We supply handling equipment to builders of palletising and packing lines, who fit it at the end of their own machines. They ask for a floor-standing, hand-guided pneumatic manipulator arm with a pallet gripper, so that one person can move pallets without lifting them.

1. Volume: 80 a year.
2. Load: 35 kg including the pallet, besides the gripper. Each station handles one weight, set at installation. The empty arm must move as easily.
3. Pallets: wooden block pallets, 1,200 x 1,220 x 146 mm, with 18 mm deck boards. The 1,200 mm width varies by ±10 mm.
4. Lift: from the floor until the pallet's underside is at least 1,350 mm up.
5. Reach: at least 1,900 mm from the centre of the base to the pallet's centre, at every height, through a full circle.
6. The pallet must turn at least 300° about its own vertical axis.
7. Raising or lowering it takes no more than 60 N of hand force at any height.
8. Room: 600 x 600 mm on the floor, 3,200 mm of clear height.
9. Foundation: four M20 anchors on a 400 mm square.
10. Builders also hang their own grippers on the arm: six M10 screws on a 140 mm pitch circle, centred in a 100 mm bore.
11. Supply: shop air at 0.75 to 0.8 MPa through a 12 mm tube. No electricity.
12. If the air fails, the load stays up and gripped. It can be released only when its weight is off the arm and both of the operator's hands are on the controls.
13. Parked, the arm stays where it is left, even with the base 1° out of plumb.
14. The ends of all turning movements withstand 300 N on the handle at full reach.
15. Environment: indoors, with dust and wood splinters.

# The design

**What the arm has to hold up**

I allow 78 kg for the gripper with its handle, 20 kg for the forearm and 22 kg for the joint above it. With the 35 kg load, 155 kg hangs on the lifting arm.

- Tilting at the base: 113 kg x 9.81 x 2.41 m = 2.7 kN m from gripper and load. The arm's own weight brings it to about 3.4 kN m.
- Tilting at the elbow: 113 kg x 9.81 x 1.01 m = 1.1 kN m, about 1.2 with the forearm.
- A 300 N push on the handle against a stop: 990 N m at the column, 570 at the elbow, 280 at the wrist.

**1. A parallelogram, not a mast or a rope**

A rope balancer can't steady a pallet that is pushed by a handle beside it. A carriage on a mast can, but with wheels 400 mm apart each pair bears 113 x 9.81 x 1.9 / 0.4 = 5.3 kN. At 1% rolling friction that is already 105 N of drag, against 60 N allowed.

Two parallel links, 1,400 mm long with pivots 120 mm apart, keep the elbow upright. The lifting moment then doesn't depend on where the forearm points. The 1,010 mm forearm swings level, so one air pressure balances every position in plan.

**2. One cylinder, pulling the tail down**

The hanging 155 kg asks 155 x 9.81 x 1.4 = 2,130 N m, and the links bring it to about 2,260. A cylinder in front would take room from the gripper when the elbow is folded, so it stands behind the column and pulls.

A 125 mm bore with a 32 mm rod has 11,470 mm² on the rod side. At 0.7 MPa and a 305 mm lever it gives 8,030 N x 0.305 = 2,450 N m. Its 335 mm stroke works between pin distances of 880 and 1,215 mm, which swings the arm from 32.9° below level to 33.8° above. A stop tube and a lengthened rod bring it to those distances.

The clevis stands almost under the tail pin, so the cylinder's lever shrinks nearly as the load's does. At the top it is 247 mm where perfect balance wants 253. That leaves 7.4 kN x 0.0068 m / 1.16 m = 43 N on the hand.

**3. Links and pivots**

With the arm at its steepest the links are only 100 mm apart, so the elbow's tilting moment puts 1.2 kN m / 0.1 m = 12 kN into each.

- The upper link is 60 x 60 x 5 tube in S355. Where its tail plates end it sees about 100 MPa.
- The forearm is 50 x 50 x 5 tube, at about 95 MPa beside the elbow plate.
- Each boss holds two sealed spherical roller bearings, 60 kN static each. Link force, cylinder pull and weight simply added make 21 kN for the pair.
- The 30 mm hardened pins then bend to 10.5 kN x 24.5 mm / 2,650 mm³ = 97 MPa. Sleeves go in through the cheeks after the pin, so a link enters its fork with 2 mm free on each side.

**4. Three swivels of one pattern**

Slew, elbow and wrist each have a turned housing, a spindle, two taper roller bearings back to back, a self-locking nut and a lip seal against dust. The slew bearings act about 98 mm apart: 3.4 kN m / 0.098 m = 35 kN each, against a static rating of about 200 kN.

**5. Brakes that wedge themselves**

One degree out of plumb turns the column with 3.4 kN m x sin 1° = 59 N m. A flat shoe pressed on a 192 mm drum with 1,090 N at a friction of 0.4 holds only 42 N m.

A curved wedge in a 34° groove holds 0.4 x 1,090 / sin 17° x 0.091 m = 135 N m, and 100 N m at the elbow's smaller groove. The half angle's tangent, 0.31, is below the friction, so the wedge stays in without air. A spring advances it.

**6. A full circle that can't wind up the hose**

A fixed stop costs its own width: the wrist's dowel and lug leave 341°. The column needs 360°, so a tongue on its brake plate tips a pivoted dog onto one of two buffers.

With the elbow bent square, the arm at 45°/s brings ½ x 155 x 1.1² = 94 J, plus the links. The stop sits on the pedestal, which therefore has a 10 mm wall where the turning column has 6.

The elbow stops at 95° each way. From about 120° of fold the gripper could touch the cabinet or tank, and with the arm raised its handle would meet the lower link even sooner; either could crush a hand on the handle. At 95° the handle's top bar, which sweeps 940 mm about the wrist, passes the raised link √(462² + 976²) - 940 = 140 mm to the side and 90 mm below, so 166 mm apart. The cabinet and tank stay 250 mm away. A pad squeezed flat would let the arm 8° further and still leave the hand about 100 mm.

**7. Lips carry the pallet, pads only steady it**

Holding 35 kg by friction alone, at 0.5 and with a factor of two, takes 343 N from each of four jaws. A welded lip under the outer deck board carries the weight instead, and each jaw presses with only 148 N at 0.14 MPa.

The jaws open 140 mm each from the pallet and can close 10 mm further. They hang on slotted aluminium profiles, so the frame can be cut to another pallet.

**8. Air logic**

- Two regulators give the empty and the loaded pressure, about 0.51 and 0.64 MPa. The loaded one comes only while feelers in all four jaws touch a deck. The operator sets the height of the lips by eye, and on a tilted deck a jaw without a feeler could miss the board, so that the pallet tips off the other lips.
- A blocking valve on the cylinder's port shuts the air in if the supply fails. Check valves hold the jaws.
- The jaws open only with both paddles turned and the cylinder's pressure near its empty value.
- A 20 mm conduit takes one 6 mm and four 4 mm tubes through the lower link and the forearm. The arm brakes' tubes run along its outside as far as the elbow, and go on through the forearm.

**Making 80 a year**

- Plates: laser-cut S235 and S355, drilled in jigs. At this volume nothing repays a casting pattern.
- Links, columns and beams: sawn tube, coped where it meets a round piece, MIG welded.
- Bearing seats and pin holes in welded pieces: finished after welding, so that distortion is cut away.
- Spindles: turned 42CrMo4 with ground journals. Pins: C45, induction hardened and ground.
- Boxes and cabinet: folded 1.5 mm DC01; the cabinet's back is 4 mm plate.
- Bought: cylinders, bearings, seals, locknuts, tank, valves, fittings, uncut profiles, buffers and screws.

**Putting it together**

1. Anchor and level the pedestal, then add the slew unit, buffers and dog.
2. Bolt on the column, its brake and the head.
3. Pin on the links, then the lift cylinder, then the nose with the elbow unit.
4. Slide the forearm in lengthwise under the elbow and bolt it on.
5. Build the gripper on a bench and bolt it under the wrist.
6. Fit the cabinet, pull the hoses, test for leaks and set both pressures by the gauge.

For service, the cabinet's cover comes clear on looped tubes, and the regulator knobs stand out below.

**Against the brief**

1. Volume: met, with jigs but no dies or moulds.
2. 35 kg: not shown. The top of the lift needs 0.66 MPa and 0.70 is there at full flow, a thin margin for seal friction and for masses that are still estimates. Both must be measured; if they use it up, the bore must grow. Empty, geometry asks 5.8 kN x 0.0068 m / 1.16 m = 34 N at the top, less than loaded. Another weight means resetting a regulator.
3. Pallets: met, down to 1,180 mm wide.
4. Lift: met, floor to 1,526 mm.
5. Reach: met, 2,125 mm at the worst height, through 360°.
6. Pallet turn: 341° is enough, but about an axis 48 mm from the pallet's centre. The pallet must be gripped that much further from the handle, and a mark for this isn't in the model yet.
7. Hand force: to be tested. Geometry takes 43 N at the top, and seal friction comes on top of that. The 17 N left are 17 x 1.16 / 0.247 = 80 N at the rod, 1% of its pull, which a seal can exceed. So the clevis must first move towards the column, to even out the lever.
8. Room: met, 500 x 500 mm and 2,851 mm with the arm raised.
9. Anchors: met, 22 mm holes on a 400 mm square. The worst one pulls 3.4 kN m / (2 x 0.283 m) = 6 kN, and an M20 8.8 stud stands 147 kN; its bond has to be worked out for the floor.
10. Gripper face: met, six 11 mm holes on a 140 mm circle round the drum's 100 mm bore.
11. Air only: met, one 12 mm inlet and no electrical part. Whether 0.75 MPa is enough hangs on point 2.
12. Air failure and release: provided for, to be tested.
13. Parking: met on paper with air in the tank, 135 N m against 59 at a friction of 0.4. That friction, the hold without air and leakage from the shut-in cylinder are to be tested. The spring alone holds only 19 N m, so it must be stronger if a wedge works loose.
14. Stops: to be tested, above all the buffers and pads. The elbow's act while the handle is still 166 mm from the lower link. By calculation the dog's stub sees about 106 MPa, the elbow's lug about 30 and the wrist's hardened dowel about 165. But the elbow's NBR pad would take 6.7 kN on 30 x 15 mm, 15 MPa, which squeezes it flat: it must be larger or of polyurethane.
15. Dust: to be tested. The swivels have lip seals, but the wrist's cap leaves a 1 mm gap over the upper bearing, and the brake grooves lie open. The gap needs a felt ring and the grooves need guards.

Trade-offs I accept, except the second, which is open:

- The brakes only park the arm. About 40 N on the handle at full reach still turns the column.
- The handle rides with the load. With the pallet on the floor its top bar is 603 mm up, so the operator stoops. The handle must reach higher, unless the buyer, who is still to be asked, seldom sets pallets that low.
- The elbow's stops cost room close to the column: the wrist comes no nearer to its axis than 1,650 mm with the arm level, and 1,470 mm with it fully raised.

design.py (build123d, millimetres) builds the pieces and their assembly, and ends with product, the parts list, where each made piece names the folder of its shop programs. Its other words: bodies: what moves as one, the first standing still; joins: how the copies of a body hold; joints: a tree, each at 0 in the pose drawn; stops: copies that meet at the end of a range; loops: pins that close a linkage; followers: pushed along until they touch; cables: drawn only; order: each copy with the way it comes from, and how far; show: about six seconds of the product at work; stands: false if it is held, hung or bolted down; mounted: what a wall, door or bench holds; pushed: stays until it is moved on; carries: the load of its use; yearly: how many are made in a year; spec: the ratings, loads, sizes and flows of such a product; drives: what moves each axis; tools: tool points with their payload. Part 1 of 4:

FILE: design.py
"""Column-mounted pneumatic pallet manipulator, 35 kg: slew, balanced lift, elbow, wrist and four jaws."""
import math
from typing import NamedTuple

from build123d import *


SLEW, LIFT, ELBOW, WRIST = -8, 2.3, -81, 103.4
ELBOW_SWING = 95  # each way from straight; a hand on the handle keeps clear of the lower link
PAYLOAD = 35

# ---- Pedestal and column
BASE, BASE_T, BASE_VENT = 500, 20, 40
ANCHOR_SQUARE, ANCHOR_HOLE, ANCHOR_H = 400, 22, 46  # four M20 floor anchors, drawn from the floor up
LEVEL_SQUARE, SPARE_HOLE = 340, 18
GUSSET_T, GUSSET_H, GUSSET_R, GUSSET_LAND, GUSSET_NOTCH = 12, 200, 215, 10, 22
COLUMN_D = 159
COLUMN_WALL = 6
PEDESTAL_WALL = 10  # it carries the slew stop
FLANGE_D, FLANGE_T, FLANGE_PCD = 225, 16, 196  # six M12
FLANGE_BORE, SPIGOT_H, SOCKET = 145, 4, 2
PILOT_PLAY = 0.2  # on a spigot's diameter, and three times this in a laser-cut bore
WELD_PLAY = 0.4  # round a piece that is welded into a hole
EDGE = 1  # lead-in chamfer
SLEW_Z, FOOT_Z, HEAD_Z, PIVOT_Z = 708, 868, 1706, 1980  # pedestal's top, foot plate's underside, column's top, upper pivot
FOOT_T, FOOT_TAIL, FOOT_TAIL_W = 15, 318, 110
SPINDLE_FLANGE_T = 10
SPINDLE_PCD, SPINDLE_PILOT = 118, 60  # six M12
RIB, RIB_WALL = 50, 4
CLEVIS_X, CLEVIS_Z = -288, 931
LUG_X, LUG_L, LUG_W, LUG_H = -313, 70, 66, 70
BUSH_D, BUSH_L, BUSH_COLLAR = 28, 21.5, (35, 1.5)


class Swivel(NamedTuple):
    """A vertical axis. z runs from the housing's end at the nut to the spindle's head. Its inside is."""
    bore: float  # taper roller bearings: bore, outside, width, cup width
    outside: float
    width: float
    cup: float
    seal: tuple  # shaft, housing, width
    nut: tuple  # pitch, diameter, height
    length: float  # of the housing
    body: float
    backs: tuple  # where the two cups stop
    head: tuple  # diameter, thickness
    end: float  # of the spindle
    hollow: float


SLEW_UNIT = Swivel(80, 125, 29, 22, (100, 130, 12), (2, 105, 15), 126, 162, (37, 81), (172, 22), -11, 40)
ELBOW_UNIT = Swivel(55, 90, 23, 17.5, (70, 95, 10), (2, 75, 11), 120, 115, (44, 81), (180, 12), 6, 25)
WRIST_UNIT = Swivel(45, 75, 20, 15.5, (55, 80, 8), (1.5, 65, 10), 116, 89, (24, 84), (170, 18), -25, 0)
HEAD_GAP = 2  # between a housing and its spindle's head
CUP_SHOULDER = 5
SEAT_TIGHT, JOURNAL_TIGHT = 0.03, 0.02  # bearing fits N7 and m5

# ---- Brakes: a curved wedge of friction material is pushed into the bare V-groove between two ribs
# At 1090 N and a friction of 0.4 they hold 135 N m (slew, wrist) and 100 N m (elbow); the wedge locks itself, and a spring keeps it in without air
GROOVE, TRACK_RIB = 18, 5
SLEW_TRACK, ELBOW_TRACK = (82, 192), (80, 146)  # place on the housing, diameter of the groove's mouth; the wrist's is as the slew's
GROOVE_ANGLE, GROOVE_DEEP, WEDGE_DEEP = 34, 13, 10
LINING_L, LINING_BACK, LINING_PLAY = 48, 12, 0.4
SHOE_W, SHOE_H, SHOE_GAP = 60, 25, 5
SHOE_THREAD, SHOE_HORN = 14, 6
BRAKE_E, BRAKE_L, BRAKE_TG, BRAKE_ROD, BRAKE_WH = 54.5, 55, 38, 25, 7  # size 40 with ISO 21287 holes; the thick rod bears the side load
BRAKE_PORT = 8  # from each end
BRAKE_REACH = SHOE_GAP + LINING_BACK + SHOE_THREAD + BRAKE_WH + BRAKE_L  # from the groove's mouth to the brake plate
BRAKE_PLATE_W, BRAKE_PLATE_T, BRAKE_PLATE_OVER, BRAKE_SLOT = 70, 12, 38, 6  # the slots let the wedge find the groove's height
WRIST_PLATE_OVER = 30  # the conduit passes under it
BRAKE_GUSSET, BRAKE_GUSSET_T = 50, 8

# ---- Slew stop, behind the pedestal: a tongue on the brake plate tips a dog over onto one of two buffers, which leaves one full turn
TONGUE_W, TONGUE_ROOT, TONGUE_END = 20, 30, 46  # below the brake's axis
DOG_TURN, DOG_X, DOG_Z = 90, 180, 655
DOG_T, DOG_HUB, DOG_FINGER, DOG_TAIL = 25, 54, 100, 95
DOG_ROOT, DOG_TAPER = 32, 70  # the finger's width at the pivot, and the length over which it narrows to the tongue's
DOG_STUB_D, DOG_BORE, DOG_PLAY = 50, 25, 0.2  # stub and fork have 8 mm fillet welds all round
DOG_END_PLAY = 1.5  # the dog keeps its plate's rolled faces
FORK_T, FORK_NECK, FORK_BAR, FORK_PRONG, FORK_DROP = 25, 40, 22, 16, 75
BUFFER_D, BUFFER_L, BUFFER_STUD = 30, 40, 14  # stops the loaded arm from 45 degrees a second
BUFFER_BULGE, BUFFER_LAND = 6, 2  # room beside a squeezed buffer, and the prong's length beyond it

# ---- Parallelogram
LINK_L, LINK_GAP, LINK, LEVER = 1400, 120, 60, 305
LINK_WALL = 5
HEAD_CHEEK_W, HEAD_CHEEK_T, HEAD_INSIDE, HEAD_OVER, CHEEK_R = 125, 20, 100, 155, 24
BRIDGE_W, BRIDGE_T, BRIDGE_Z = 96, 15, 135
NOSE_CHEEK_W, NOSE_CHEEK_T, NOSE_INSIDE, NOSE_OVER, NOSE_DROP = 105, 15, 70, 92, 288
TAIL_H, TAIL_T, TAIL_BACK, TAIL_FRONT = 100, 15, 640, 322
TAIL_SPACERS, TAIL_SPACER_D, TAIL_SPACER_BORE, TAIL_HOLE = (168, TAIL_BACK), 40, 14, 25
PIN_D, BOSS_D, BOSS_BORE = 30, 80, 55
PIN_PLAY, PIN_SHORT, PIN_THREAD, PIN_DRILLED = 0.03, 0.4, 25, 29
LINK_BEARING, SPACER_D = (62, 25), 38
SPACER_COLLAR, SPACER_END = 54.5, 4  # the collar centres the spacer in the boss until the pin is in
BOSS_GAP, SLEEVE_D, SLEEVE_PLAY = 2, 42, 0.05  # a sleeve goes in through each cheek, over the pin, and closes the gap to the bearing
EYE_PLAY = 0.3  # of the ball and its spacers between the tail plates
CAP_D, ROD_CAP_D, CAP_T = 70, 55, 8
HOSE_HOLE, LINK_HOLES = 34, (240, 1205)  # for the conduit

# ---- Lift cylinder: ISO 15552 size 125, with clevis MP2 and ISO 8139 rod end
CYL_BORE, CYL_E, CYL_TG, CYL_CAP, CYL_ROD, CYL_COLLAR = 125, 140, 110, 45, 32, (60, 42)
CYL_WH, CYL_THREAD = 115, 54
CYL_STROKE, CYL_STOP_TUBE = 335, 90  # its cushioned ends are the lift's stops: the parked arm hangs on the front one with 5.7 kN
CYL_L = 160 + CYL_STROKE + CYL_STOP_TUBE
CLEVIS_FL, CLEVIS_T, CLEVIS_INSIDE, CLEVIS_OUTSIDE, CLEVIS_PIN = 50, 18, 70, 130, 25
EYE_H, EYE_D, EYE_W, BALL_D, BALL_W, EYE_STANDOFF = 110, 70, 25, 50.8, 37, 20

# ---- Elbow, forearm and wrist
ELBOW_FLANGE_T, ELBOW_PCD = 14, 155  # six M10
ELBOW_SPIGOT = 105
FOREARM_L, FOREARM, FOREARM_BACK, FOREARM_PLATE_T = 1010, 50, 40, 12
FOREARM_WALL, FOREARM_END_T = 5, 4
FOREARM_RIB_X, FOREARM_RIB, FOREARM_RIB_T = 45, (22, 8, 44), 8  # width at the top and at the foot, height
FOREARM_HOLES, TUBE_HOLE, TUBE_HOLES = (10, 880), 12, (200, 790)  # for the conduit and the brakes' tubes
WRIST_OVER, WRIST_CAP_H, WRIST_CAP_BORE, WRIST_CAP_SCREWS = 71, 33, 72, 26
DRUM_D, DRUM_RIM, TOOL_PCD = SLEW_TRACK[1], 3, 140  # six M10
DRUM_BORE = 100
# The elbow's stop: a block welded behind the forearm plate meets one of two pads in a lug welded to the housing; 18 J give about 500 N m
ELBOW_LUG_T, ELBOW_LUG_ROOT, ELBOW_LUG_FRONT, STOP_PAD_R, STOP_PAD_L, STOP_PAD_T, STOP_POCKET = 15, 80, (100, 40), 70, 30, 16, 4
STOP_BLOCK_T, STOP_FOOT, STOP_EAR = 20, (97, 127), (135, 40)
# The wrist's stop bears 400 N m: a dowel in the spindle's head runs into a notched lug under the forearm
DOWEL_D, DOWEL_L, DOWEL_DEEP, DOWEL_TIGHT, WRIST_STOP_R = 16, 36, 16, 0.02, 72
WRIST_LUG_L, WRIST_LUG_W, WRIST_LUG_T, WRIST_LUG_WAIST, NOTCH_R = 40, 16, 8, 8, 8.2

# ---- Gripper; z = 0 on the tool flange
TOOL_FLANGE_T, POST, POST_L = 12, 60, 140
POST_WALL = 5
POST_PLUG_Z = 32
TOOL_PLATE_W, TOOL_PLATE_T = 250, 8
TOOL_SCREWS_Y = (-100, 0, 100)
PROFILE, SLOT, SLOT_LIP, SLOT_DEEP, SLOT_WIDE, PROFILE_CORE, PROFILE_R = 40, 8.2, 4.5, 12.3, 20, 6.8, 3  # slot 8
SHORT_X, SHORT_L, LONG_Y, LONG_L, WIDE_X, WIDE_L = 163, 570, 192, 1192, 499, 938
END_CAP_T = 4
BRACKET, BRACKET_W, BRACKET_T, BRACKET_HOLE = 40, 36, 6, 26
JAW_Y, JAW_W, JAW_H, JAW_T, JAW_OVER, JAW_R = 353, 155, 265, 8, 28, 10
JAW_SCREWS = (104, 30)
PAD_W, PAD_H, PAD_T = 110, 30, 4  # bears on the edge of the deck
LIP_W, LIP_L, LIP_T, LIP_RAMP, LIP_ANGLE = 135, 30, 8, 8, 30  # reaches under the deck
FEELER_AT, FEELER_BODY, FEELER_STUDS = (61, -65), (30, 40, 16), ((9, -12), (9, 12))  # a valve inside each jaw, towards the frame's middle
FEELER_PIVOT, FEELER_LEVER, FEELER_SWING = -10, (8, 143, 1.5), 2.5  # its lever hangs beside the pad, and the deck presses it 6 mm
SLIDE_L, SLIDE_W, SLIDE_H, SLIDE_X, SLIDE_STROKE, SLIDE_PLATE = 200, 120, 54, 580, 150, (118, 44, 12)  # guided cylinder, bore 40
SLIDE_GUIDES, SLIDE_GUIDE_D, SLIDE_SCREWS, SLIDE_PORTS = 86, 20, (100, 40), (16, 184)
ADAPTER_X, ADAPTER_L, ADAPTER_W, ADAPTER_T, ADAPTER_SCREWS_Y = 475, 130, 166, 15, 140
BEAM, BEAM_Z, HANDLE_Y = 40, -68, -902
BEAM_WALL = 3
HANDLE_W, HANDLE_H, HANDLE_D, HANDLE_R = 500, 345, 32, 48
HANDLE_WALL = 2.5
CLIPS_Y, TEES_Y = (-496, -780), (-238, -838)
RIVET_NUT_HOLE, RIVET_NUT_HEAD = 7, (10, 1)  # M5, under each clip and tee
BOX_W, BOX_H, BOX_D, BOX_X, BOX_Y, BOX_Z = 105, 215, 100, 149, -935, -237
STUB_D, STUB_WALL, STUBS_Z = 22, 2, (-150, -328)
BOX_VALVES = (66, 20, -25)  # above the middle of the front
GLAND_BACK, GLAND_HOLE = 58, 32.5  # M32
LID_FLANGE, LID_SCREWS, LID_SCREW_IN, FINGER_HOLE, FINGER_AT = 18, 60, 10, 22, -80
SHEET, BEND_R, CORNER_GAP, COVER_PLAY = 1.5, 1.5, 0.2, 0.5
VALVE_HOLE, GAUGE_HOLE, TAPPING_CLEAR, TAPPING_PILOT = 12.3, 40.5, 4.5, 3.3
PALLET_W, PALLET_L, PALLET_Y, PALLET_Z = 1200, 1220, -48, -525
BOARD_W, BOARD_T, BLOCK_H, BLOCK_L, DECK_BOARDS = 100, 18, 92, 120, 8

# ---- Air supply on the turning column
TANK_D, TANK_L, TANK_DISH, TANK_AT, TANK_PORTS = 135, 374, 30, (-12, -157, 1108), (90, 280)
RELIEF_TURN, RELIEF_Z = 127, 130  # the safety valve sits behind the tank
CABINET_W, CABINET_H, CABINET_D, CABINET_X, CABINET_Z = 250, 365, 102, 92, 1286
CABINET_BACK_T = 4
CABINET_TAB, CABINET_SCREW = 32, (55, 18)  # from the back, from the end
CABINET_GAUGE, CABINET_SWITCH = 66, -89
SADDLE_W, SADDLE_T, SADDLE_Z, SADDLE_SCREWS = 100, 15, 95, 76
SADDLE_THREAD = (11, 14)  # tapped and drilled
CABINET_GLAND, GROMMET_HOLE, KNOB_HOLE = (98, 140), 20, 30
LIFT_HOLE, PILOT_HOLE, FEED_HOLE, SLEW_HOLE, ARM_HOLE = CABINET_GROMMETS = ((100, 90), (100, 58), (100, -42), (100, -70), (58, 165))
PANEL_X, PANEL_T = (-132, 40), 4
FILTER_AT, FILTER_EARS = (-128, 1290), (20, 80)
# Each unit on the cabinet's back: its place
BOOSTER_AT, MANIFOLD_AT, BRAKE_VALVE_AT = (-72, 137), (-55, -20), (58, 8)
REGULATORS_AT = ((8, -112), (84, -112))  # empty and loaded; their knobs stand out through the floor
VALVES_AT = ((-72, -145), (-72, 35), (-72, -68))  # selector, interlock, supply sensing
EARS = {"valve": 84, "regulator": 60, "booster": 84, "manifold": 100, "filter": 26}
BODY = {"valve": (72, 22, 26), "regulator": (46, 46, 44), "booster": (66, 66, 34), "manifold": (88, 44, 20)}
EAR_T = 6
G18, G14, G12 = 9.73, 13.16, 20.96  # pipe threads G1/8, G1/4, G1/2

# ---- Sizes that follow
LOW, HIGH = (Align.CENTER, Align.CENTER, Align.MIN), (Align.CENTER, Align.CENTER, Align.MAX)
CLEAR = {4: 4.5, 5: 5.5, 6: 6.6, 8: 9, 10: 11, 12: 13.5}
PITCH = {4: 0.7, 5: 0.8, 6: 1, 8: 1.25, 10: 1.5, 12: 1.75}
SINK = {8: 18.2, 10: 22.6}  # countersinks for ISO 10642
PEDESTAL_L = SLEW_Z - BASE_T - FLANGE_T + SOCKET
COLUMN_L = HEAD_Z - FOOT_Z - FOOT_T - FLANGE_T + SOCKET
HEAD_RISE = PIVOT_Z - HEAD_Z - FLANGE_T
RIB_L = -LUG_X - LUG_L
ELBOW_Z = -NOSE_DROP - ELBOW_FLANGE_T
FOREARM_Z = ELBOW_Z - ELBOW_UNIT.length - HEAD_GAP - ELBOW_UNIT.head[1] - FOREARM_PLATE_T - FOREARM / 2
DRUM_T = GROOVE + 2 * DRUM_RIM
DRUM_Z = WRIST_OVER - WRIST_UNIT.length - HEAD_GAP - WRIST_UNIT.head[1] - DRUM_T
SLEW_BRAKE_ARM = FOOT_Z - SLEW_Z - SLEW_TRACK[0]
ELBOW_BRAKE_ARM = ELBOW_Z - ELBOW_TRACK[0] - FOREARM_Z - FOREARM / 2
WRIST_BRAKE_ARM = -DRUM_Z - DRUM_T / 2 - FOREARM / 2
TOOL_PLATE_L = 2 * SHORT_X + PROFILE
FRAME_Z = -TOOL_FLANGE_T - POST_L - TOOL_PLATE_T
SLIDE_Z = FRAME_Z - 3 * PROFILE - ADAPTER_T - SLIDE_H / 2
SLIDE_OUT = PALLET_W / 2 + PAD_T - SLIDE_PLATE[2] - SLIDE_X  # between a cylinder and its plate, on the pallet
BEAM_L = -HANDLE_Y - POST / 2
STUB_L = HANDLE_W / 2 - BOX_X - BOX_W / 2
ELBOW_LUG_Z = ELBOW_TRACK[0] + GROOVE / 2 + TRACK_RIB
GROOVE_SLOPE = math.tan(math.radians(GROOVE_ANGLE / 2))
DOG_TIP = 2 * math.degrees(math.atan(TONGUE_W / 2 / (SLEW_Z + SLEW_TRACK[0] - TONGUE_END - DOG_Z)))  # with the tongue straight above the pivot
WRIST_SWING = 180 - math.degrees(math.asin((WRIST_LUG_WAIST + DOWEL_D) / 2 / WRIST_STOP_R))


def polar(radius, angle):
    return radius * math.cos(math.radians(angle)), radius * math.sin(math.radians(angle))


def ring(pcd, first=30):
    """Six places on a pitch circle."""
    return [polar(pcd / 2, first + 60 * k) for k in range(6)]


def grid(width, height, x=0, y=0):
    """The four corners of a rectangle."""
    return [(x + i * width / 2, y + j * height / 2) for i in (-1, 1) for j in (-1, 1)]


def facing(origin, z_dir, x_dir=None):
    """A place whose z points along z_dir."""
    return Plane(origin, x_dir or ((0, 0, 1) if abs(z_dir[2]) < 0.5 else (1, 0, 0)), z_dir).location


def cone_back(unit, side):
    """Where a bearing's inner ring is held: side 0 at the nut, 1 at the head."""
    return unit.backs[side] + unit.width * (1 if side else -1)


def thread_end(unit):
    return cone_back(unit, 0) + 2 * unit.nut[0]


def head_top(unit):
    return unit.length + HEAD_GAP + unit.head[1]


def cope_start(radius, width, wall):
    """How far from a round piece's axis a tube that is coped to it begins."""
    return round(math.sqrt(max(radius**2 - (width / 2 - wall / 2) ** 2, 0)))


def ears(kind, x=0, y=0):
    return [(x - EARS[kind] / 2, y), (x + EARS[kind] / 2, y)]


def rims(part, *circles):
    """The round edges about z with these (diameter, z)."""
    return [e for e in part.edges().filter_by(GeomType.CIRCLE) if any(abs(2 * e.radius - d) < 0.01 and (e.arc_center - Vector(0, 0, z)).length < 0.01 for d, z in circles)]


def rod(d, z0, z1, at=((0, 0),)):
    """Round tools along z, for adding or cutting."""
    return [Solid.make_cylinder(d / 2, z1 - z0, Plane((x, y, z0))) for x, y in at]


def cross_rod(d, start, way, length):
    return Solid.make_cylinder(d / 2, length, Plane(start, z_dir=way))


def hexagon(across, z0, z1):
    corners = [(*polar(across / math.sqrt(3), 60 * k), z0) for k in range(6)]
    return Solid.extrude(Face(Wire.make_polygon(corners)), (0, 0, z1 - z0))


def block(x0, x1, y0, y1, z0, z1):
    return Solid.make_box(x1 - x0, y1 - y0, z1 - z0, Plane((x0, y0, z0)))


# ======== Pedestal and column

SPARE_HOLES = [polar(ANCHOR_SQUARE / 2, 90 * k) for k in range(4)]


def make_base_plate():
    with BuildPart() as plate:
        with BuildSketch():
            RectangleRounded(BASE, BASE, 5)
            Circle(BASE_VENT / 2, mode=Mode.SUBTRACT)
        extrude(amount=BASE_T)
        with GridLocations(ANCHOR_SQUARE, ANCHOR_SQUARE, 2, 2):
            Hole(ANCHOR_HOLE / 2)
        with Locations(SPARE_HOLES):
            Hole(SPARE_HOLE / 2)
        with GridLocations(LEVEL_SQUARE, LEVEL_SQUARE, 2, 2):
            Hole(12 / 2)  # M12 for the levelling screws
    return plate.part


def make_gusset():
    foot = GUSSET_R - COLUMN_D / 2
    with BuildPart() as gusset:
        with BuildSketch():
            Polygon((GUSSET_NOTCH, 0), (foot, 0), (foot, GUSSET_LAND), (GUSSET_LAND, GUSSET_H), (0, GUSSET_H), (0, GUSSET_NOTCH), align=None)
        extrude(amount=GUSSET_T)
    return gusset.part


def round_tube(d, wall, length):
    with BuildPart() as tube:
        Cylinder(d / 2, length, align=LOW)
        Hole(d / 2 - wall)
    return tube.part


def make_pedestal_tube():
    return round_tube(COLUMN_D, PEDESTAL_WALL, PEDESTAL_L)


def make_column_tube():
    return round_tube(COLUMN_D, COLUMN_WALL, COLUMN_L)


def make_column_flange():
    with BuildPart() as flange:
        Cylinder(FLANGE_D / 2, FLANGE_T, align=LOW)
        Hole(FLANGE_BORE / 2)
        Cylinder((COLUMN_D + 0.5) / 2, SOCKET, align=LOW, mode=Mode.SUBTRACT)  # takes the tube
        chamfer(rims(flange, (FLANGE_D, 0), (FLANGE_D, FLANGE_T), (FLANGE_BORE, FLANGE_T), (COLUMN_D + 0.5, 0)), EDGE)
        with Locations(ring(FLANGE_PCD)):
            Hole(CLEAR[12] / 2)
    return flange.part


def make_spindle_flange():
    top, spigot = SPINDLE_FLANGE_T + SPIGOT_H, FLANGE_BORE - 3 * PILOT_PLAY
    with BuildPart() as flange:
        Cylinder(FLANGE_D / 2, SPINDLE_FLANGE_T, align=LOW)
        Cylinder(spigot / 2, top, align=LOW)
        Hole(SPINDLE_PILOT / 2)
        chamfer(rims(flange, (FLANGE_D, 0), (FLANGE_D, SPINDLE_FLANGE_T), (spigot, top), (SPINDLE_PILOT, 0)), EDGE)
        with Locations(ring(FLANGE_PCD) + ring(SPINDLE_PCD, 0)):
            Hole(CLEAR[12] / 2)
    return flange.part


def tailed_disc(radius, tail, width):
    """A disc that runs out along its tangents to a square end at x = -tail."""
    corner = (-tail, width / 2)
    touch = polar(radius, math.degrees(math.atan2(corner[1], corner[0]) - math.acos(radius / math.hypot(*corner))))
    with BuildSketch() as outline:
        with BuildLine():
            ThreePointArc((touch[0], -touch[1]), (radius, 0), touch)
            Polyline(touch, corner, (corner[0], -corner[1]), (touch[0], -touch[1]))
        make_face()
        fillet(outline.vertices().group_by(Axis.X)[0], 8)
    return outline.sketch


def make_foot_plate():
    with BuildPart() as plate:
        extrude(tailed_disc(FLANGE_D / 2, FOOT_TAIL, FOOT_TAIL_W), amount=FOOT_T, dir=(0, 0, 1))
        Hole(FLANGE_BORE / 2)
        with Locations(ring(FLANGE_PCD)):
            Hole(CLEAR[12] / 2)
    return plate.part


def square_tube(size, wall, start, end, copes=()):
    """A square hollow section along x. copes: (x, radius) of upright round pieces that it fits against."""
    with BuildPart() as tube:
        with BuildSketch(Plane.YZ.offset(start)):
            RectangleRounded(size, size, 1.5 * wall)
            RectangleRounded(size - 2 * wall, size - 2 * wall, 0.5 * wall, mode=Mode.SUBTRACT)
        extrude(amount=end - start)
        for x, radius in copes:
            with Locations((x, 0, 0)):
                Cylinder(radius, 2 * size, mode=Mode.SUBTRACT)
    return tube.part


def make_foot_rib():
    return square_tube(RIB, RIB_WALL, cope_start(COLUMN_D / 2, RIB, RIB_WALL), RIB_L, [(0, COLUMN_D / 2)])


LUG_BORE_AT = (CLEVIS_X - LUG_X - LUG_L / 2, CLEVIS_Z - FOOT_Z - FOOT_T - LUG_H / 2)


def make_clevis_lug():
    with BuildPart() as lug:
        Box(LUG_L, LUG_H, LUG_W, align=LOW)
        with Locations(LUG_BORE_AT):
            Hole(BUSH_D / 2)
    return lug.part


def make_dog():
    """The pivot is the origin. Each flank of the tail stands upright when it meets its buffer."""
    hub, finger = DOG_HUB / 2, TONGUE_W / 2
    touch = polar(hub, -DOG_TIP)
    tip = touch[0] - (DOG_TAIL + touch[1]) * math.tan(math.radians(DOG_TIP))
    with BuildPart() as dog:
        with BuildSketch() as outline:
            Circle(hub)
            Rectangle(2 * finger, DOG_FINGER, align=(Align.CENTER, Align.MIN))
            Polygon((-DOG_ROOT / 2, 0), (DOG_ROOT / 2, 0), (finger, DOG_TAPER), (-finger, DOG_TAPER), align=None)
            Polygon((-touch[0], touch[1]), (-tip, -DOG_TAIL), (tip, -DOG_TAIL), touch, align=None)
            fillet([v for v in outline.vertices() if v.Y > 0], 3)
            Circle(DOG_BORE / 2, mode=Mode.SUBTRACT)
        extrude(amount=DOG_T)
    return dog.part


DOG_JOURNAL, DOG_JOURNAL_L = DOG_BORE - DOG_PLAY, DOG_T + DOG_END_PLAY


def make_dog_stub():
    """Its shoulder lies on z = 0."""
    root = COLUMN_D / 2 - DOG_X
    with BuildPart() as stub:
        add(rod(DOG_STUB_D, root, 0) + rod(DOG_JOURNAL, 0, DOG_JOURNAL_L))
        chamfer(rims(stub, (DOG_STUB_D, 0), (DOG_JOURNAL, DOG_JOURNAL_L)), EDGE)
        add(cap_thread(facing((0, 0, DOG_JOURNAL_L), (0, 0, -1))), mode=Mode.SUBTRACT)
    return stub.part


FORK_INSIDE, BUFFER_X = DOG_HUB + 2 * BUFFER_L, DOG_X + DOG_JOURNAL_L / 2


def make_buffer_fork():
    """The origin is on the pedestal's axis."""
    back, end, half = BUFFER_X - BUFFER_D / 2 - BUFFER_BULGE, BUFFER_X + BUFFER_D / 2 + BUFFER_LAND, FORK_INSIDE / 2 + FORK_PRONG
    side = [(0, FORK_NECK / 2), (back - FORK_BAR, FORK_NECK / 2), (back - FORK_BAR, half), (end, half), (end, FORK_INSIDE / 2), (back, FORK_INSIDE / 2)]
    with BuildPart() as fork:
        with BuildSketch() as outline:
            Polygon(*[(x, -y) for x, y in side], *side[::-1], align=None)
            fillet([v for v in outline.vertices() if 0 < v.X < end], 3)
            Circle(COLUMN_D / 2, mode=Mode.SUBTRACT)
        extrude(amount=FORK_T)
        add(cross_rod(8, (BUFFER_X, -half, FORK_T / 2), (0, 1, 0), 2 * half), mode=Mode.SUBTRACT)  # M8
    return fork.part


# ======== Swivels

def v_groove(mouth, z):
    """The ring that a brake's groove takes out."""
    flank = [(mouth / 2 + r, GROOVE / 2 + r * GROOVE_SLOPE) for r in (-GROOVE_DEEP, TRACK_RIB)]
    return turned(*[(r, z - half) for r, half in flank], *[(r, z + half) for r, half in flank[::-1]])


def housing(unit):
    """The barrel with both cup seats and the seal's seat."""
    waist = unit.outside - 2 * CUP_SHOULDER
    seat, seal_z = unit.outside - SEAT_TIGHT, unit.length - unit.seal[2]
    with BuildPart() as barrel:
        Cylinder(unit.body / 2, unit.length, align=LOW)
        Hole(waist / 2)
        add(rod(seat, 0, unit.backs[0]) + rod(seat, unit.backs[1], seal_z) + rod(unit.seal[1], seal_z, unit.length), mode=Mode.SUBTRACT)
        chamfer(rims(barrel, (unit.body, unit.length), (unit.seal[1], unit.length), (seat, seal_z)), EDGE)
    return barrel.part


def flanged_housing(unit, flange_d, flange_t, spigot, track):
    (place, rib_d), seat = track, unit.outside - SEAT_TIGHT
    with BuildPart() as barrel:
        add(rod(flange_d, 0, flange_t) + rod(spigot, -SPIGOT_H, 0))
        add(rod(rib_d, place - GROOVE / 2 - TRACK_RIB, place + GROOVE / 2 + TRACK_RIB))
        add(rod(unit.body, 0, unit.length) + rod(seat, -SPIGOT_H, 0), mode=Mode.SUBTRACT)
        add(housing(unit))
        add(v_groove(rib_d, place), mode=Mode.SUBTRACT)
        chamfer(rims(barrel, (flange_d, 0), (spigot, -SPIGOT_H), (seat, -SPIGOT_H)), EDGE)
    return barrel.part


def make_slew_housing():
    with BuildPart() as barrel:
        add(flanged_housing(SLEW_UNIT, FLANGE_D, FLANGE_T, FLANGE_BORE - PILOT_PLAY, SLEW_TRACK))
        add(rod(12, 0, FLANGE_T, ring(FLANGE_PCD)), mode=Mode.SUBTRACT)  # M12
    return barrel.part


def make_elbow_housing():
    unit = ELBOW_UNIT
    with BuildPart() as barrel:
        add(flanged_housing(unit, unit.head[0], ELBOW_FLANGE_T, ELBOW_SPIGOT - PILOT_PLAY, ELBOW_TRACK))
        add(rod(CLEAR[10], 0, ELBOW_FLANGE_T, ring(ELBOW_PCD)), mode=Mode.SUBTRACT)
    return barrel.part


def stop_pad_at(side):
    """The middle of a pad, about the housing's axis: its face lies flat on the block at the end of the swing."""
    return Rot(0, 0, side * (180 - ELBOW_SWING)) * Pos(STOP_PAD_R + STOP_PAD_L / 2, -side * (STOP_BLOCK_T + STOP_PAD_T) / 2)


def make_elbow_lug():
    """The origin is on the housing's axis."""
    lips = [(stop_pad_at(1) * Pos(end * (STOP_PAD_L / 2 + STOP_POCKET), STOP_POCKET - STOP_PAD_T / 2)).position for end in (-1, 1)]
    side = [polar(ELBOW_UNIT.body / 2 + STOP_POCKET, ELBOW_LUG_ROOT)] + [(p.X, p.Y) for p in lips] + [polar(*ELBOW_LUG_FRONT)]
    with BuildPart() as lug:
        with BuildSketch():
            Polygon((0, 0), *[(x, -y) for x, y in side], *side[::-1], align=None)
            Circle(ELBOW_UNIT.body / 2, mode=Mode.SUBTRACT)
            with Locations(stop_pad_at(-1), stop_pad_at(1)):
                Rectangle(STOP_PAD_L + LINING_PLAY, STOP_PAD_T, mode=Mode.SUBTRACT)
        extrude(amount=ELBOW_LUG_T)
    return lug.part


def make_stop_pad():
    with BuildPart() as pad:
        Box(STOP_PAD_L, STOP_PAD_T, ELBOW_LUG_T, align=LOW)
    return pad.part


def make_stop_block():
    """x runs out from the elbow's axis, y up from the forearm plate; its nose reaches in over the spindle's head."""
    (inner, outer), under, top = STOP_FOOT, ELBOW_UNIT.head[1] + HEAD_GAP, head_top(ELBOW_UNIT) - ELBOW_LUG_Z - 1
    with BuildPart() as stop:
        with BuildSketch() as outline:
            Polygon((inner, 0), (outer, 0), (outer, top), (STOP_PAD_R - 2, top), (STOP_PAD_R - 2, under), (inner, under), align=None)
            fillet(outline.vertices().group_by(Axis.Y)[-1].sort_by(Axis.X)[-1], 15)
        extrude(amount=STOP_BLOCK_T)
    return stop.part


def make_wrist_housing():
    with BuildPart() as barrel:
        add(housing(WRIST_UNIT))
        chamfer(rims(barrel, (WRIST_UNIT.body, 0), (WRIST_UNIT.outside - SEAT_TIGHT, 0)), EDGE)
    return barrel.part


def spindle(unit, pilot=0):
    """Thread and journals, the seal's land, the head and a pilot on it."""
    under, top = unit.length + HEAD_GAP, head_top(unit)
    with BuildPart() as shaft:
        add(rod(unit.bore, unit.end, under) + rod(unit.bore + JOURNAL_TIGHT, thread_end(unit) + 2 * EDGE, under))
        add(rod(unit.seal[0], cone_back(unit, 1), under) + rod(unit.head[0], under, top))
        if pilot:
            add(rod(pilot - PILOT_PLAY, top, top + SPIGOT_H))
        chamfer(rims(shaft, (unit.bore, unit.end)), 1.5 * EDGE)
        chamfer(rims(shaft, (unit.seal[0], cone_back(unit, 1)), (unit.head[0], under), (unit.head[0], top), (pilot - PILOT_PLAY, top + SPIGOT_H)), EDGE)
        if unit.hollow:
            Hole(unit.hollow / 2)
    return shaft.part


def make_slew_spindle():
    with BuildPart() as shaft:
        add(spindle(SLEW_UNIT, SPINDLE_PILOT))
        add(rod(12, SLEW_UNIT.length + HEAD_GAP, head_top(SLEW_UNIT), ring(SPINDLE_PCD, 0)), mode=Mode.SUBTRACT)  # M12
    return shaft.part


WRIST_DOWELS = [polar(WRIST_STOP_R, 90)]
CAP_SCREWS, CAP_THREAD = [(-WRIST_CAP_SCREWS / 2, 0), (WRIST_CAP_SCREWS / 2, 0)], 14


def make_elbow_spindle():
    with BuildPart() as shaft:
        add(spindle(ELBOW_UNIT))
        with Locations(ring(ELBOW_PCD)):
            Hole(CLEAR[10] / 2)
    return shaft.part


def make_wrist_spindle():
    with BuildPart() as shaft:
        add(spindle(WRIST_UNIT, DRUM_BORE))
        with Locations(ring(TOOL_PCD, 0)):
            Hole(CLEAR[10] / 2)
        with Locations(WRIST_DOWELS):
            Hole((DOWEL_D - DOWEL_TIGHT) / 2)
        add(rod(6, WRIST_UNIT.end, WRIST_UNIT.end + CAP_THREAD, CAP_SCREWS), mode=Mode.SUBTRACT)  # M6
        add(rod(6 - PITCH[6], WRIST_UNIT.end, WRIST_UNIT.end + CAP_THREAD + 4, CAP_SCREWS), mode=Mode.SUBTRACT)
    return shaft.part


WRIST_CAP_DEEP = -WRIST_UNIT.end - 1  # leaves 1 to the housing


def make_wrist_cap():
    with BuildPart() as cap:
        Cylinder(WRIST_UNIT.body / 2, WRIST_CAP_H, align=LOW)
        Cylinder(WRIST_CAP_BORE / 2, WRIST_CAP_DEEP, align=LOW, mode=Mode.SUBTRACT)
        chamfer(rims(cap, (WRIST_UNIT.body, 0), (WRIST_UNIT.body, WRIST_CAP_H), (WRIST_CAP_BORE, 0)), EDGE)
        with Locations(CAP_SCREWS):
            Hole(CLEAR[6] / 2)
    return cap.part


def make_brake_drum():
    with BuildPart() as drum:
        Cylinder(DRUM_D / 2, DRUM_T, align=LOW)
        add(v_groove(SLEW_TRACK[1], DRUM_T / 2), mode=Mode.SUBTRACT)
        Hole(DRUM_BORE / 2)
        chamfer(rims(drum, (DRUM_BORE, 0), (DRUM_BORE, DRUM_T), (DRUM_D, 0), (DRUM_D, DRUM_T)), EDGE / 2)
        with Locations(ring(TOOL_PCD, 0)):
            Hole(CLEAR[10] / 2)
    return drum.part


def brake_plate(arm, over=BRAKE_PLATE_OVER, tongue=0):
    """The cylinder's axis is at the origin; the welded edge lies arm below it."""
    with BuildPart() as plate:
        with BuildSketch() as outline:
            with Locations((0, (over - arm) / 2)):
                Rectangle(BRAKE_PLATE_W, over + arm)
            fillet(outline.vertices().group_by(Axis.Y)[-1], 6)
            if tongue:
                Rectangle(TONGUE_W, tongue, align=(Align.CENTER, Align.MIN))
            with GridLocations(BRAKE_TG, BRAKE_TG, 2, 2):
                SlotCenterToCenter(BRAKE_SLOT, CLEAR[6], rotation=90, mode=Mode.SUBTRACT)
        extrude(amount=BRAKE_PLATE_T)
    return plate.part


def make_slew_brake_plate():
    return brake_plate(SLEW_BRAKE_ARM, TONGUE_ROOT, TONGUE_END)


def make_elbow_brake_plate():
    return brake_plate(ELBOW_BRAKE_ARM)


def make_wrist_brake_plate():
    return brake_plate(WRIST_BRAKE_ARM, WRIST_PLATE_OVER)


def make_brake_gusset():
    with BuildPart() as gusset:
        with BuildSketch():
            Polygon((0, 0), (BRAKE_GUSSET, 0), (BRAKE_GUSSET, 5), (5, BRAKE_GUSSET), (0, BRAKE_GUSSET), align=None)
        extrude(amount=BRAKE_GUSSET_T)
    return gusset.part


def make_brake_shoe():
    """The lining lies on x = 0, between two horns that take its drag."""
    with BuildPart() as shoe:
        with BuildSketch() as outline:
            with Locations(((SHOE_THREAD - SHOE_HORN) / 2, 0)):
                Rectangle(SHOE_THREAD + SHOE_HORN, SHOE_W)
            chamfer(outline.vertices().group_by(Axis.X)[-1], 8)
            Rectangle(SHOE_HORN, LINING_L + LINING_PLAY, align=(Align.MAX, Align.CENTER), mode=Mode.SUBTRACT)
        extrude(amount=SHOE_H / 2, both=True)
        add(cross_rod(12, (0, 0, 0), (1, 0, 0), SHOE_THREAD), mode=Mode.SUBTRACT)  # M12
    return shoe.part


def lining(mouth):
    """The origin is on the groove's axis, with the brake set."""
    flank = [(mouth / 2 - WEDGE_DEEP, GROOVE / 2 - WEDGE_DEEP * GROOVE_SLOPE), (mouth / 2, GROOVE / 2), (mouth, GROOVE / 2)]
    with BuildPart() as wedge:
        with BuildSketch(Plane.XZ):
            Polygon(*[(r, -z) for r, z in flank], *flank[::-1], align=None)
        revolve(axis=Axis.Z)
        Box(mouth / 2 + LINING_BACK, LINING_L, 2 * GROOVE, align=(Align.MIN, Align.CENTER, Align.CENTER), mode=Mode.INTERSECT)
    return wedge.part


def make_brake_lining():
    return lining(SLEW_TRACK[1])


def make_elbow_lining():
    return lining(ELBOW_TRACK[1])


# ======== Head, links and nose

def make_head_flange():
    spigot = FLANGE_BORE - PILOT_PLAY
    with BuildPart() as flange:
        add(rod(FLANGE_D, 0, FLANGE_T) + rod(spigot, -SPIGOT_H, 0))
        chamfer(rims(flange, (FLANGE_D, 0), (FLANGE_D, FLANGE_T), (spigot, -SPIGOT_H)), EDGE)
        with Locations(ring(FLANGE_PCD)):
            Hole(12 / 2)  # M12
    return flange.part


def make_nose_flange():
    outside = ELBOW_UNIT.head[0]
    with BuildPart() as flange:
        Cylinder(outside / 2, ELBOW_FLANGE_T, align=LOW)
        Cylinder(ELBOW_SPIGOT / 2, SPIGOT_H + 1, align=LOW, mode=Mode.SUBTRACT)
        chamfer(rims(flange, (outside, 0), (outside, ELBOW_FLANGE_T), (ELBOW_SPIGOT, 0)), EDGE)
        with Locations(ring(ELBOW_PCD)):
            Hole(CLEAR[10] / 2)
    return flange.part


PIVOTS = [(0, 0), (0, -LINK_GAP)]


def cheek(width, thickness, below, above):
    """The upper pivot is at the origin."""
    with BuildPart() as plate:
        with BuildSketch() as outline:
            with Locations((0, (above - below) / 2)):
                Rectangle(width, above + below)
            fillet(outline.vertices().group_by(Axis.Y)[-1], CHEEK_R)
        extrude(amount=thickness)
        with Locations(PIVOTS):
            Hole(SLEEVE_D / 2)
        chamfer([e for e in plate.edges().filter_by(GeomType.CIRCLE) if e.is_closed], EDGE)
    return plate.part


def make_head_cheek():
    return cheek(HEAD_CHEEK_W, HEAD_CHEEK_T, HEAD_RISE, HEAD_OVER)


def make_nose_cheek():
    return cheek(NOSE_CHEEK_W, NOSE_CHEEK_T, NOSE_DROP, NOSE_OVER)


def make_head_bridge():
    with BuildPart() as bridge:
        Box(BRIDGE_W, HEAD_INSIDE, BRIDGE_T, align=LOW)
    return bridge.part


LINK_START = cope_start(BOSS_D / 2, LINK, LINK_WALL)


def make_upper_link():
    """z lies along the pivots."""
    return square_tube(LINK, LINK_WALL, LINK_START, LINK_L - LINK_START, [(0, BOSS_D / 2), (LINK_L, BOSS_D / 2)])


def make_lower_link():
    with BuildPart() as tube:
        add(make_upper_link())
        add([cross_rod(HOSE_HOLE, (x, 0, 0), (0, -1, 0), LINK) for x in LINK_HOLES], mode=Mode.SUBTRACT)  # the conduit goes in and out below
    return tube.part


def make_tail_plate():
    with BuildPart() as plate:
        with BuildSketch():
            with Locations(((TAIL_FRONT - TAIL_BACK) / 2, 0)):
                SlotCenterToCenter(TAIL_FRONT + TAIL_BACK, TAIL_H)
            Circle((BOSS_D + WELD_PLAY) / 2, mode=Mode.SUBTRACT)
            with Locations([(-x, 0) for x in TAIL_SPACERS]):
                Circle((TAIL_HOLE + WELD_PLAY) / 2, mode=Mode.SUBTRACT)
            with Locations((-LEVER, 0)):
                Circle((PIN_D + PIN_PLAY) / 2, mode=Mode.SUBTRACT)
        extrude(amount=TAIL_T)
    return plate.part


def make_tail_spacer():
    half = LINK / 2 + TAIL_T - 3  # its ends lie sunk, for plug welds
    with BuildPart() as spacer:
        Cylinder(TAIL_SPACER_D / 2, LINK)
        Cylinder(TAIL_HOLE / 2, 2 * half)
        chamfer(rims(spacer, (TAIL_HOLE, half), (TAIL_HOLE, -half)), EDGE)
        Hole(TAIL_SPACER_BORE / 2)
    return spacer.part


def boss(inside):
    half, seat, deep = inside / 2 - BOSS_GAP, LINK_BEARING[0] - SEAT_TIGHT, LINK_BEARING[1]
    with BuildPart() as sleeve:
        Cylinder(BOSS_D / 2, 2 * half)
        Hole(BOSS_BORE / 2)
        add(rod(seat, half - deep, half) + rod(seat, -half, deep - half), mode=Mode.SUBTRACT)
        chamfer(rims(sleeve, *[(d, z) for d in (BOSS_D, seat) for z in (half, -half)]), EDGE)
    return sleeve.part


def make_head_boss():
    return boss(HEAD_INSIDE)


def make_nose_boss():
    return boss(NOSE_INSIDE)


def cap_thread(at):
    """The blind M10 hole for a cap's screw, along the z of its place."""
    core = (10 - PITCH[10]) / 2
    return at * turned((0, 0), (10 / 2, 0), (10 / 2, PIN_THREAD), (core, PIN_THREAD), (core, PIN_DRILLED), (0, PIN_DRILLED + core * math.tan(math.radians(20))))


def pin(outside):
    half = (outside - PIN_SHORT) / 2
    with BuildPart() as shaft:
        Cylinder(PIN_D / 2, 2 * half)
        chamfer(shaft.edges().filter_by(GeomType.CIRCLE), EDGE)
        add([cap_thread(facing((0, 0, end * half), (0, 0, -end))) for end in (-1, 1)], mode=Mode.SUBTRACT)
    return shaft.part


HEAD_OUTSIDE, NOSE_OUTSIDE, TAIL_OUTSIDE = HEAD_INSIDE + 2 * HEAD_CHEEK_T, NOSE_INSIDE + 2 * NOSE_CHEEK_T, LINK + 2 * TAIL_T


def make_head_pin():
    return pin(HEAD_OUTSIDE)


def make_nose_pin():
    return pin(NOSE_OUTSIDE)


def make_rod_pin():
    return pin(TAIL_OUTSIDE)


def spacer(length, collar=0):
    with BuildPart() as tube:
        Cylinder(SPACER_D / 2, length)
        if collar:
            Cylinder(collar / 2, length - 2 * SPACER_END)
            chamfer(rims(tube, *[(collar, end * (length / 2 - SPACER_END)) for end in (-1, 1)]), EDGE)
        Hole((PIN_D + 0.3) / 2)
        chamfer(rims(tube, (PIN_D + 0.3, length / 2), (PIN_D + 0.3, -length / 2)), EDGE / 2)
    return tube.part


def make_head_spacer():
    return spacer(HEAD_INSIDE - 2 * BOSS_GAP - 2 * LINK_BEARING[1], SPACER_COLLAR)


def make_nose_spacer():
    return spacer(NOSE_INSIDE - 2 * BOSS_GAP - 2 * LINK_BEARING[1], SPACER_COLLAR)


def pin_sleeve(cheek_t):
    """It meets the bearing's inner ring at z = 0, and the cap at its other end."""
    with BuildPart() as tube:
        Cylinder((SLEEVE_D - SLEEVE_PLAY) / 2, cheek_t + BOSS_GAP, align=LOW)
        Hole((PIN_D + SLEEVE_PLAY) / 2)
        chamfer(tube.edges().filter_by(GeomType.CIRCLE), EDGE)
    return tube.part


def make_head_sleeve():
    return pin_sleeve(HEAD_CHEEK_T)


def make_nose_sleeve():
    return pin_sleeve(NOSE_CHEEK_T)


def make_eye_spacer():
    return spacer((LINK - BALL_W - EYE_PLAY) / 2)


def pivot_cap(d):
    with BuildPart() as cap:
        Cylinder(d / 2, CAP_T, align=LOW)
        chamfer(rims(cap, (d, CAP_T)), 1.5 * EDGE)
        with Locations((0, 0, CAP_T)):
            CounterSinkHole(CLEAR[10] / 2, SINK[10] / 2, counter_sink_angle=90)
    return cap.part


def make_pivot_cap():
    return pivot_cap(CAP_D)


def make_rod_cap():
    return pivot_cap(ROD_CAP_D)


# ======== Forearm

FOREARM_END = FOREARM_L - cope_start(WRIST_UNIT.body / 2, FOREARM, FOREARM_WALL)
# The conduit goes in below and out at the side
FOREARM_WAYS = [(HOSE_HOLE, FOREARM_HOLES[0], (0, 0, -1)), (HOSE_HOLE, FOREARM_HOLES[1], (0, 1, 0))] + [(TUBE_HOLE, x, (0, 1, 0)) for x in TUBE_HOLES]


def make_forearm():
    with BuildPart() as tube:
        add(square_tube(FOREARM, FOREARM_WALL, -FOREARM_BACK, FOREARM_END, [(FOREARM_L, WRIST_UNIT.body / 2)]))
        add([cross_rod(d, (x, 0, 0), way, FOREARM) for d, x, way in FOREARM_WAYS], mode=Mode.SUBTRACT)
    return tube.part


def make_wrist_lug():
    """It is welded at its two ends, clear of the notches."""
    with BuildPart() as lug:
        with BuildSketch():
            Rectangle(WRIST_LUG_L, WRIST_LUG_W)
            with GridLocations(0, WRIST_LUG_WAIST + 2 * NOTCH_R, 1, 2):
                Circle(NOTCH_R, mode=Mode.SUBTRACT)
        extrude(amount=WRIST_LUG_T)
    return lug.part


def make_forearm_end():
    with BuildPart() as plate:
        with BuildSketch():
            RectangleRounded(FOREARM - FOREARM_WALL, FOREARM - FOREARM_WALL, FOREARM_WALL)
        extrude(amount=FOREARM_END_T)
    return plate.part


def make_forearm_plate():
    with BuildPart() as plate:
        extrude(tailed_disc(ELBOW_UNIT.head[0] / 2, *STOP_EAR), amount=FOREARM_PLATE_T, dir=(0, 0, 1))
        with Locations(ring(ELBOW_PCD)):
            Hole(CLEAR[10] / 2)
    return plate.part


def make_forearm_rib():
    """It lies on the forearm's side at x = 0, and under its plate at y = 0."""
    top, foot, high = FOREARM_RIB
    with BuildPart() as rib:
        with BuildSketch():
            Polygon((0, 0), (0, -high), (foot, -high), (top, -foot), (top, 0), align=None)
        extrude(amount=FOREARM_RIB_T)
    return rib.part


# ======== Gripper

def make_tool_flange():
    outside, spigot = WRIST_UNIT.head[0], DRUM_BORE - PILOT_PLAY
    with BuildPart() as flange:
        add(rod(outside, -TOOL_FLANGE_T, 0) + rod(spigot, 0, SPIGOT_H))
        chamfer(rims(flange, (outside, 0), (outside, -TOOL_FLANGE_T), (spigot, SPIGOT_H)), EDGE)
        with Locations(ring(TOOL_PCD, 0)):
            Hole(CLEAR[10] / 2)
    return flange.part


def make_tool_post():
    with BuildPart() as post:
        add(square_tube(POST, POST_WALL, 0, POST_L))
        add(rod(8, 0, POST, [(POST_PLUG_Z, 0)]), mode=Mode.SUBTRACT)  # M8: the weld's vent, plugged
    return post.part


TOOL_SCREWS = [(side * SHORT_X, y) for side in (-1, 1) for y in TOOL_SCREWS_Y]
JAW_MANIFOLD_AT, CLAMP_VALVE_AT, JAW_REGULATOR_AT = (80, -65), (-80, -65), (-20, 10)  # under the plate
TOOL_UNIT_SCREWS = ears("manifold", *JAW_MANIFOLD_AT) + ears("valve", *CLAMP_VALVE_AT) + ears("valve", *JAW_REGULATOR_AT)


def make_tool_plate():
    with BuildPart() as plate:
        with BuildSketch():
            RectangleRounded(TOOL_PLATE_L, TOOL_PLATE_W, 8)
        extrude(amount=TOOL_PLATE_T)
        with Locations(TOOL_SCREWS):
            Hole(CLEAR[8] / 2)
        with Locations(TOOL_UNIT_SCREWS):
            Hole(4 / 2)  # M4
    return plate.part


CLIP_SCREWS = [(-y - POST / 2, 0) for y in CLIPS_Y + TEES_Y]


def make_handle_beam():
    with BuildPart() as beam:
        add(square_tube(BEAM, BEAM_WALL, 0, BEAM_L, [(BEAM_L, HANDLE_D / 2)]))
        add([cross_rod(RIVET_NUT_HOLE, (x, 0, 0), (0, 1, 0), BEAM) for x, _ in CLIP_SCREWS], mode=Mode.SUBTRACT)
    return beam.part


def make_handle_half():
    """From the middle of the top bar round to the middle of the bottom bar."""
    with BuildPart() as half:
        with BuildLine():
            FilletPolyline((0, 0), (HANDLE_W / 2, 0), (HANDLE_W / 2, -HANDLE_H), (0, -HANDLE_H), radius=HANDLE_R)
        with BuildSketch(Plane.YZ):
            Circle(HANDLE_D / 2)
            Circle(HANDLE_D / 2 - HANDLE_WALL, mode=Mode.SUBTRACT)
        sweep()
    return half.part


STUB_START = cope_start(HANDLE_D / 2, STUB_D, STUB_WALL)


def make_handle_stub():
    with BuildPart() as stub:
        with BuildSketch(Plane.YZ.offset(STUB_START)):
            Circle(STUB_D / 2)
            Circle(STUB_D / 2 - STUB_WALL, mode=Mode.SUBTRACT)
        extrude(amount=STUB_L - STUB_START)
        Cylinder(HANDLE_D / 2, 2 * STUB_D, mode=Mode.SUBTRACT)
    return stub.part

def tray(width, height, side, end, holes):
    """Sheet folded up from z = 0, in outside sizes: flanges `side` high across x and `end` high across y.
    holes: (face, u, v, d); on "base" u and v are x and y, on "+x", "-x", "+y" or "-y" the other coordinate and z."""
    outer = SHEET + BEND_R
    flat = (width - 2 * outer * bool(side), height - 2 * outer * bool(end))
    lap = (BEND_R - CORNER_GAP) * bool(side and end)
    with BuildPart() as sheet:
        Box(*flat, SHEET, align=LOW)
        for turn, high in ((0, side), (90, end), (180, side), (270, end)):
            if not high:
                continue
            reach, length = flat if turn % 180 == 0 else flat[::-1]
            with BuildSketch(Plane.XZ.rotated((0, 0, turn))):
                with Locations((reach / 2, outer)):
                    Circle(outer)
                    Circle(BEND_R, mode=Mode.SUBTRACT)
                    Rectangle(outer, outer, align=(Align.MIN, Align.MAX), mode=Mode.INTERSECT)
            extrude(amount=length / 2, both=True)
            with Locations(Rot(0, 0, turn) * Pos(reach / 2 + outer - SHEET / 2, 0, outer)):
                Box(SHEET, length + 2 * lap, high - outer, align=LOW)
        for face, u, v, d in holes:
            sign = -1 if face[0] == "-" else 1
            start, way = {"e": ((u, v, 0), (0, 0, 1)), "x": ((sign * width / 2, u, v), (-sign, 0, 0)), "y": ((u, sign * height / 2, v), (0, -sign, 0))}[face[-1]]
            add(cross_rod(d, start, way, SHEET), mode=Mode.SUBTRACT)
    return sheet.part


LID_HOLES = [(face, side * LID_SCREWS / 2) for face in ("+y", "-y") for side in (-1, 1)]
BOX_HOLES = [("+y", 0, GLAND_BACK, GLAND_HOLE)] + [(face, u, BOX_D - LID_SCREW_IN, TAPPING_CLEAR) for face, u in LID_HOLES]
LEFT_BOX = (BOX_W, BOX_H, BOX_D, BOX_D, BOX_HOLES + [("base", 0, v, VALVE_HOLE) for v in BOX_VALVES])
RIGHT_BOX = (BOX_W, BOX_H, BOX_D, BOX_D, BOX_HOLES + [("base", 0, v, VALVE_HOLE) for v in BOX_VALVES[:2]])
BOX_LID = (BOX_W - 2 * SHEET - COVER_PLAY, BOX_H - 2 * SHEET - COVER_PLAY, 0, LID_FLANGE,
           [("base", 0, FINGER_AT, FINGER_HOLE)] + [(face, u, LID_SCREW_IN, TAPPING_PILOT) for face, u in LID_HOLES])


def make_left_box():
    return tray(*LEFT_BOX)


def make_right_box():
    return tray(*RIGHT_BOX)


def make_box_lid():
    return tray(*BOX_LID)


def profile(cells, length):
    """A slotted profile along x, one or two cells of 40 wide in y."""
    half, floor = PROFILE / 2, PROFILE / 2 - SLOT_DEEP
    lip, wide = half - SLOT_LIP, SLOT_WIDE / 2
    side = [(half, SLOT / 2), (lip, SLOT / 2), (lip, wide), (wide + 2, wide), (floor, floor - 2)]
    centres = [((k - (cells - 1) / 2) * PROFILE, 0) for k in range(cells)]
    slots = [Location(c, turn) for c in centres for turn in (90, 270)] + [Location(centres[-1], 0), Location(centres[0], 180)]
    with BuildPart() as bar:
        with BuildSketch(Plane.YZ):
            RectangleRounded(cells * PROFILE, PROFILE, PROFILE_R)
            with Locations(slots):
                Polygon(*[(x, -y) for x, y in side[::-1]], *side, align=None, mode=Mode.SUBTRACT)
            with Locations(centres):
                Circle(PROFILE_CORE / 2, mode=Mode.SUBTRACT)
            with GridLocations(cells * PROFILE - 10, PROFILE - 10, 2, 2):
                RectangleRounded(5.6, 5.6, 1, mode=Mode.SUBTRACT)
            if cells > 1:
                waist = [(half - floor, floor - 2), (wide - 2.5, wide + 1), (wide - 2.5, half - 2.5)]
                quarter = waist + [(-x, y) for x, y in waist[::-1]]
                Polygon(*quarter, *[(-x, -y) for x, y in quarter], align=None, mode=Mode.SUBTRACT)
        extrude(amount=length / 2, both=True)
    return bar.part


def make_short_profile():
    return profile(1, SHORT_L)


def make_long_profile():
    return profile(1, LONG_L)


def make_wide_profile():
    return profile(2, WIDE_L)


ADAPTER_SCREWS = grid(PROFILE, ADAPTER_SCREWS_Y, WIDE_X - ADAPTER_X)


def make_cylinder_adapter():
    with BuildPart() as plate:
        with BuildSketch():
            RectangleRounded(ADAPTER_L, ADAPTER_W, 4)
        extrude(amount=ADAPTER_T)
        with Locations(ADAPTER_SCREWS):
            Hole(CLEAR[8] / 2)
        with Locations([(x, y, ADAPTER_T) for x, y in grid(*SLIDE_SCREWS)]):
            CounterSinkHole(CLEAR[8] / 2, SINK[8] / 2, counter_sink_angle=90)
    return plate.part


def make_jaw_plate():
    with BuildPart() as plate:
        with BuildSketch():
            with Locations((0, JAW_OVER - JAW_H / 2)):
                RectangleRounded(JAW_W, JAW_H, JAW_R)
        extrude(amount=JAW_T)
        with GridLocations(*JAW_SCREWS, 2, 2):
            Hole(CLEAR[8] / 2)
    return plate.part


def make_jaw_lip():
    """Its top lies on z = 0 and its root on y = 0; the ramp leads it under the deck."""
    with BuildPart() as lip:
        with BuildSketch(Plane.YZ):
            Polygon((0, 0), (0, -LIP_T), (LIP_L, -LIP_T), (LIP_L, -LIP_RAMP * math.tan(math.radians(LIP_ANGLE))), (LIP_L - LIP_RAMP, 0), align=None)
        extrude(amount=LIP_W / 2, both=True)
    return lip.part


def make_jaw_pad():
    with BuildPart() as pad:
        with BuildSketch():
            RectangleRounded(PAD_W, PAD_H, 4)
        extrude(amount=PAD_T)
    return pad.part


# ======== Cabinet

def make_saddle():
    with BuildPart() as saddle:
        add(block(cope_start(COLUMN_D / 2, SADDLE_W, 4), CABINET_X, -SADDLE_W / 2, SADDLE_W / 2, 0, SADDLE_T))
        Cylinder(COLUMN_D / 2, 3 * SADDLE_T, mode=Mode.SUBTRACT)
        for side in (-1, 1):  # M6
            start = (CABINET_X, side * SADDLE_SCREWS / 2, SADDLE_T / 2)
            add([cross_rod(d, start, (-1, 0, 0), deep) for d, deep in zip((6, 5), SADDLE_THREAD)], mode=Mode.SUBTRACT)
    return saddle.part


CABINET_SCREWS = (ears("booster", *BOOSTER_AT) + ears("manifold", *MANIFOLD_AT) + ears("manifold", *BRAKE_VALVE_AT)
                  + [p for at in REGULATORS_AT for p in ears("regulator", *at)] + [p for at in VALVES_AT for p in ears("valve", *at)])
CABINET_MOUNTS = grid(SADDLE_SCREWS, 2 * SADDLE_Z)
CABINET_INSIDE = CABINET_D - CABINET_BACK_T
CABINET_END = (CABINET_W + 2 * SHEET, CABINET_INSIDE, CABINET_TAB, 0,
               [(face, CABINET_SCREW[0] - CABINET_BACK_T - CABINET_INSIDE / 2, CABINET_SCREW[1], TAPPING_CLEAR) for face in ("+x", "-x")])
CABINET_FLOOR = (*CABINET_END[:4], CABINET_END[4] + [("base", -x, (BODY["regulator"][2] - CABINET_INSIDE) / 2, KNOB_HOLE) for x, _ in REGULATORS_AT])
CABINET_COVER = (CABINET_W - COVER_PLAY, CABINET_H - 2 * (SHEET + BEND_R + COVER_PLAY), CABINET_INSIDE, 0,
                 [("base", 0, CABINET_GAUGE, GAUGE_HOLE), ("base", 0, CABINET_SWITCH, VALVE_HOLE)]
                 + [(face, side * (CABINET_H / 2 - CABINET_SCREW[1]), CABINET_D - CABINET_SCREW[0], TAPPING_PILOT) for face in ("+x", "-x") for side in (-1, 1)])


def make_cabinet_back():
    with BuildPart() as back:
        Box(CABINET_W, CABINET_H, CABINET_BACK_T, align=LOW)
        for places, d in (([CABINET_GLAND], GLAND_HOLE), (CABINET_GROMMETS, GROMMET_HOLE), (CABINET_MOUNTS, CLEAR[6]), (CABINET_SCREWS, 4)):
            with Locations(list(places)):
                Hole(d / 2)
    return back.part


def make_cabinet_end():
    return tray(*CABINET_END)


def make_cabinet_floor():
    return tray(*CABINET_FLOOR)


def make_cabinet_cover():
    return tray(*CABINET_COVER)


FILTER_SCREWS = ears("filter", FILTER_AT[0] + FILTER_EARS[0], FILTER_AT[1] + FILTER_EARS[1] - CABINET_Z)
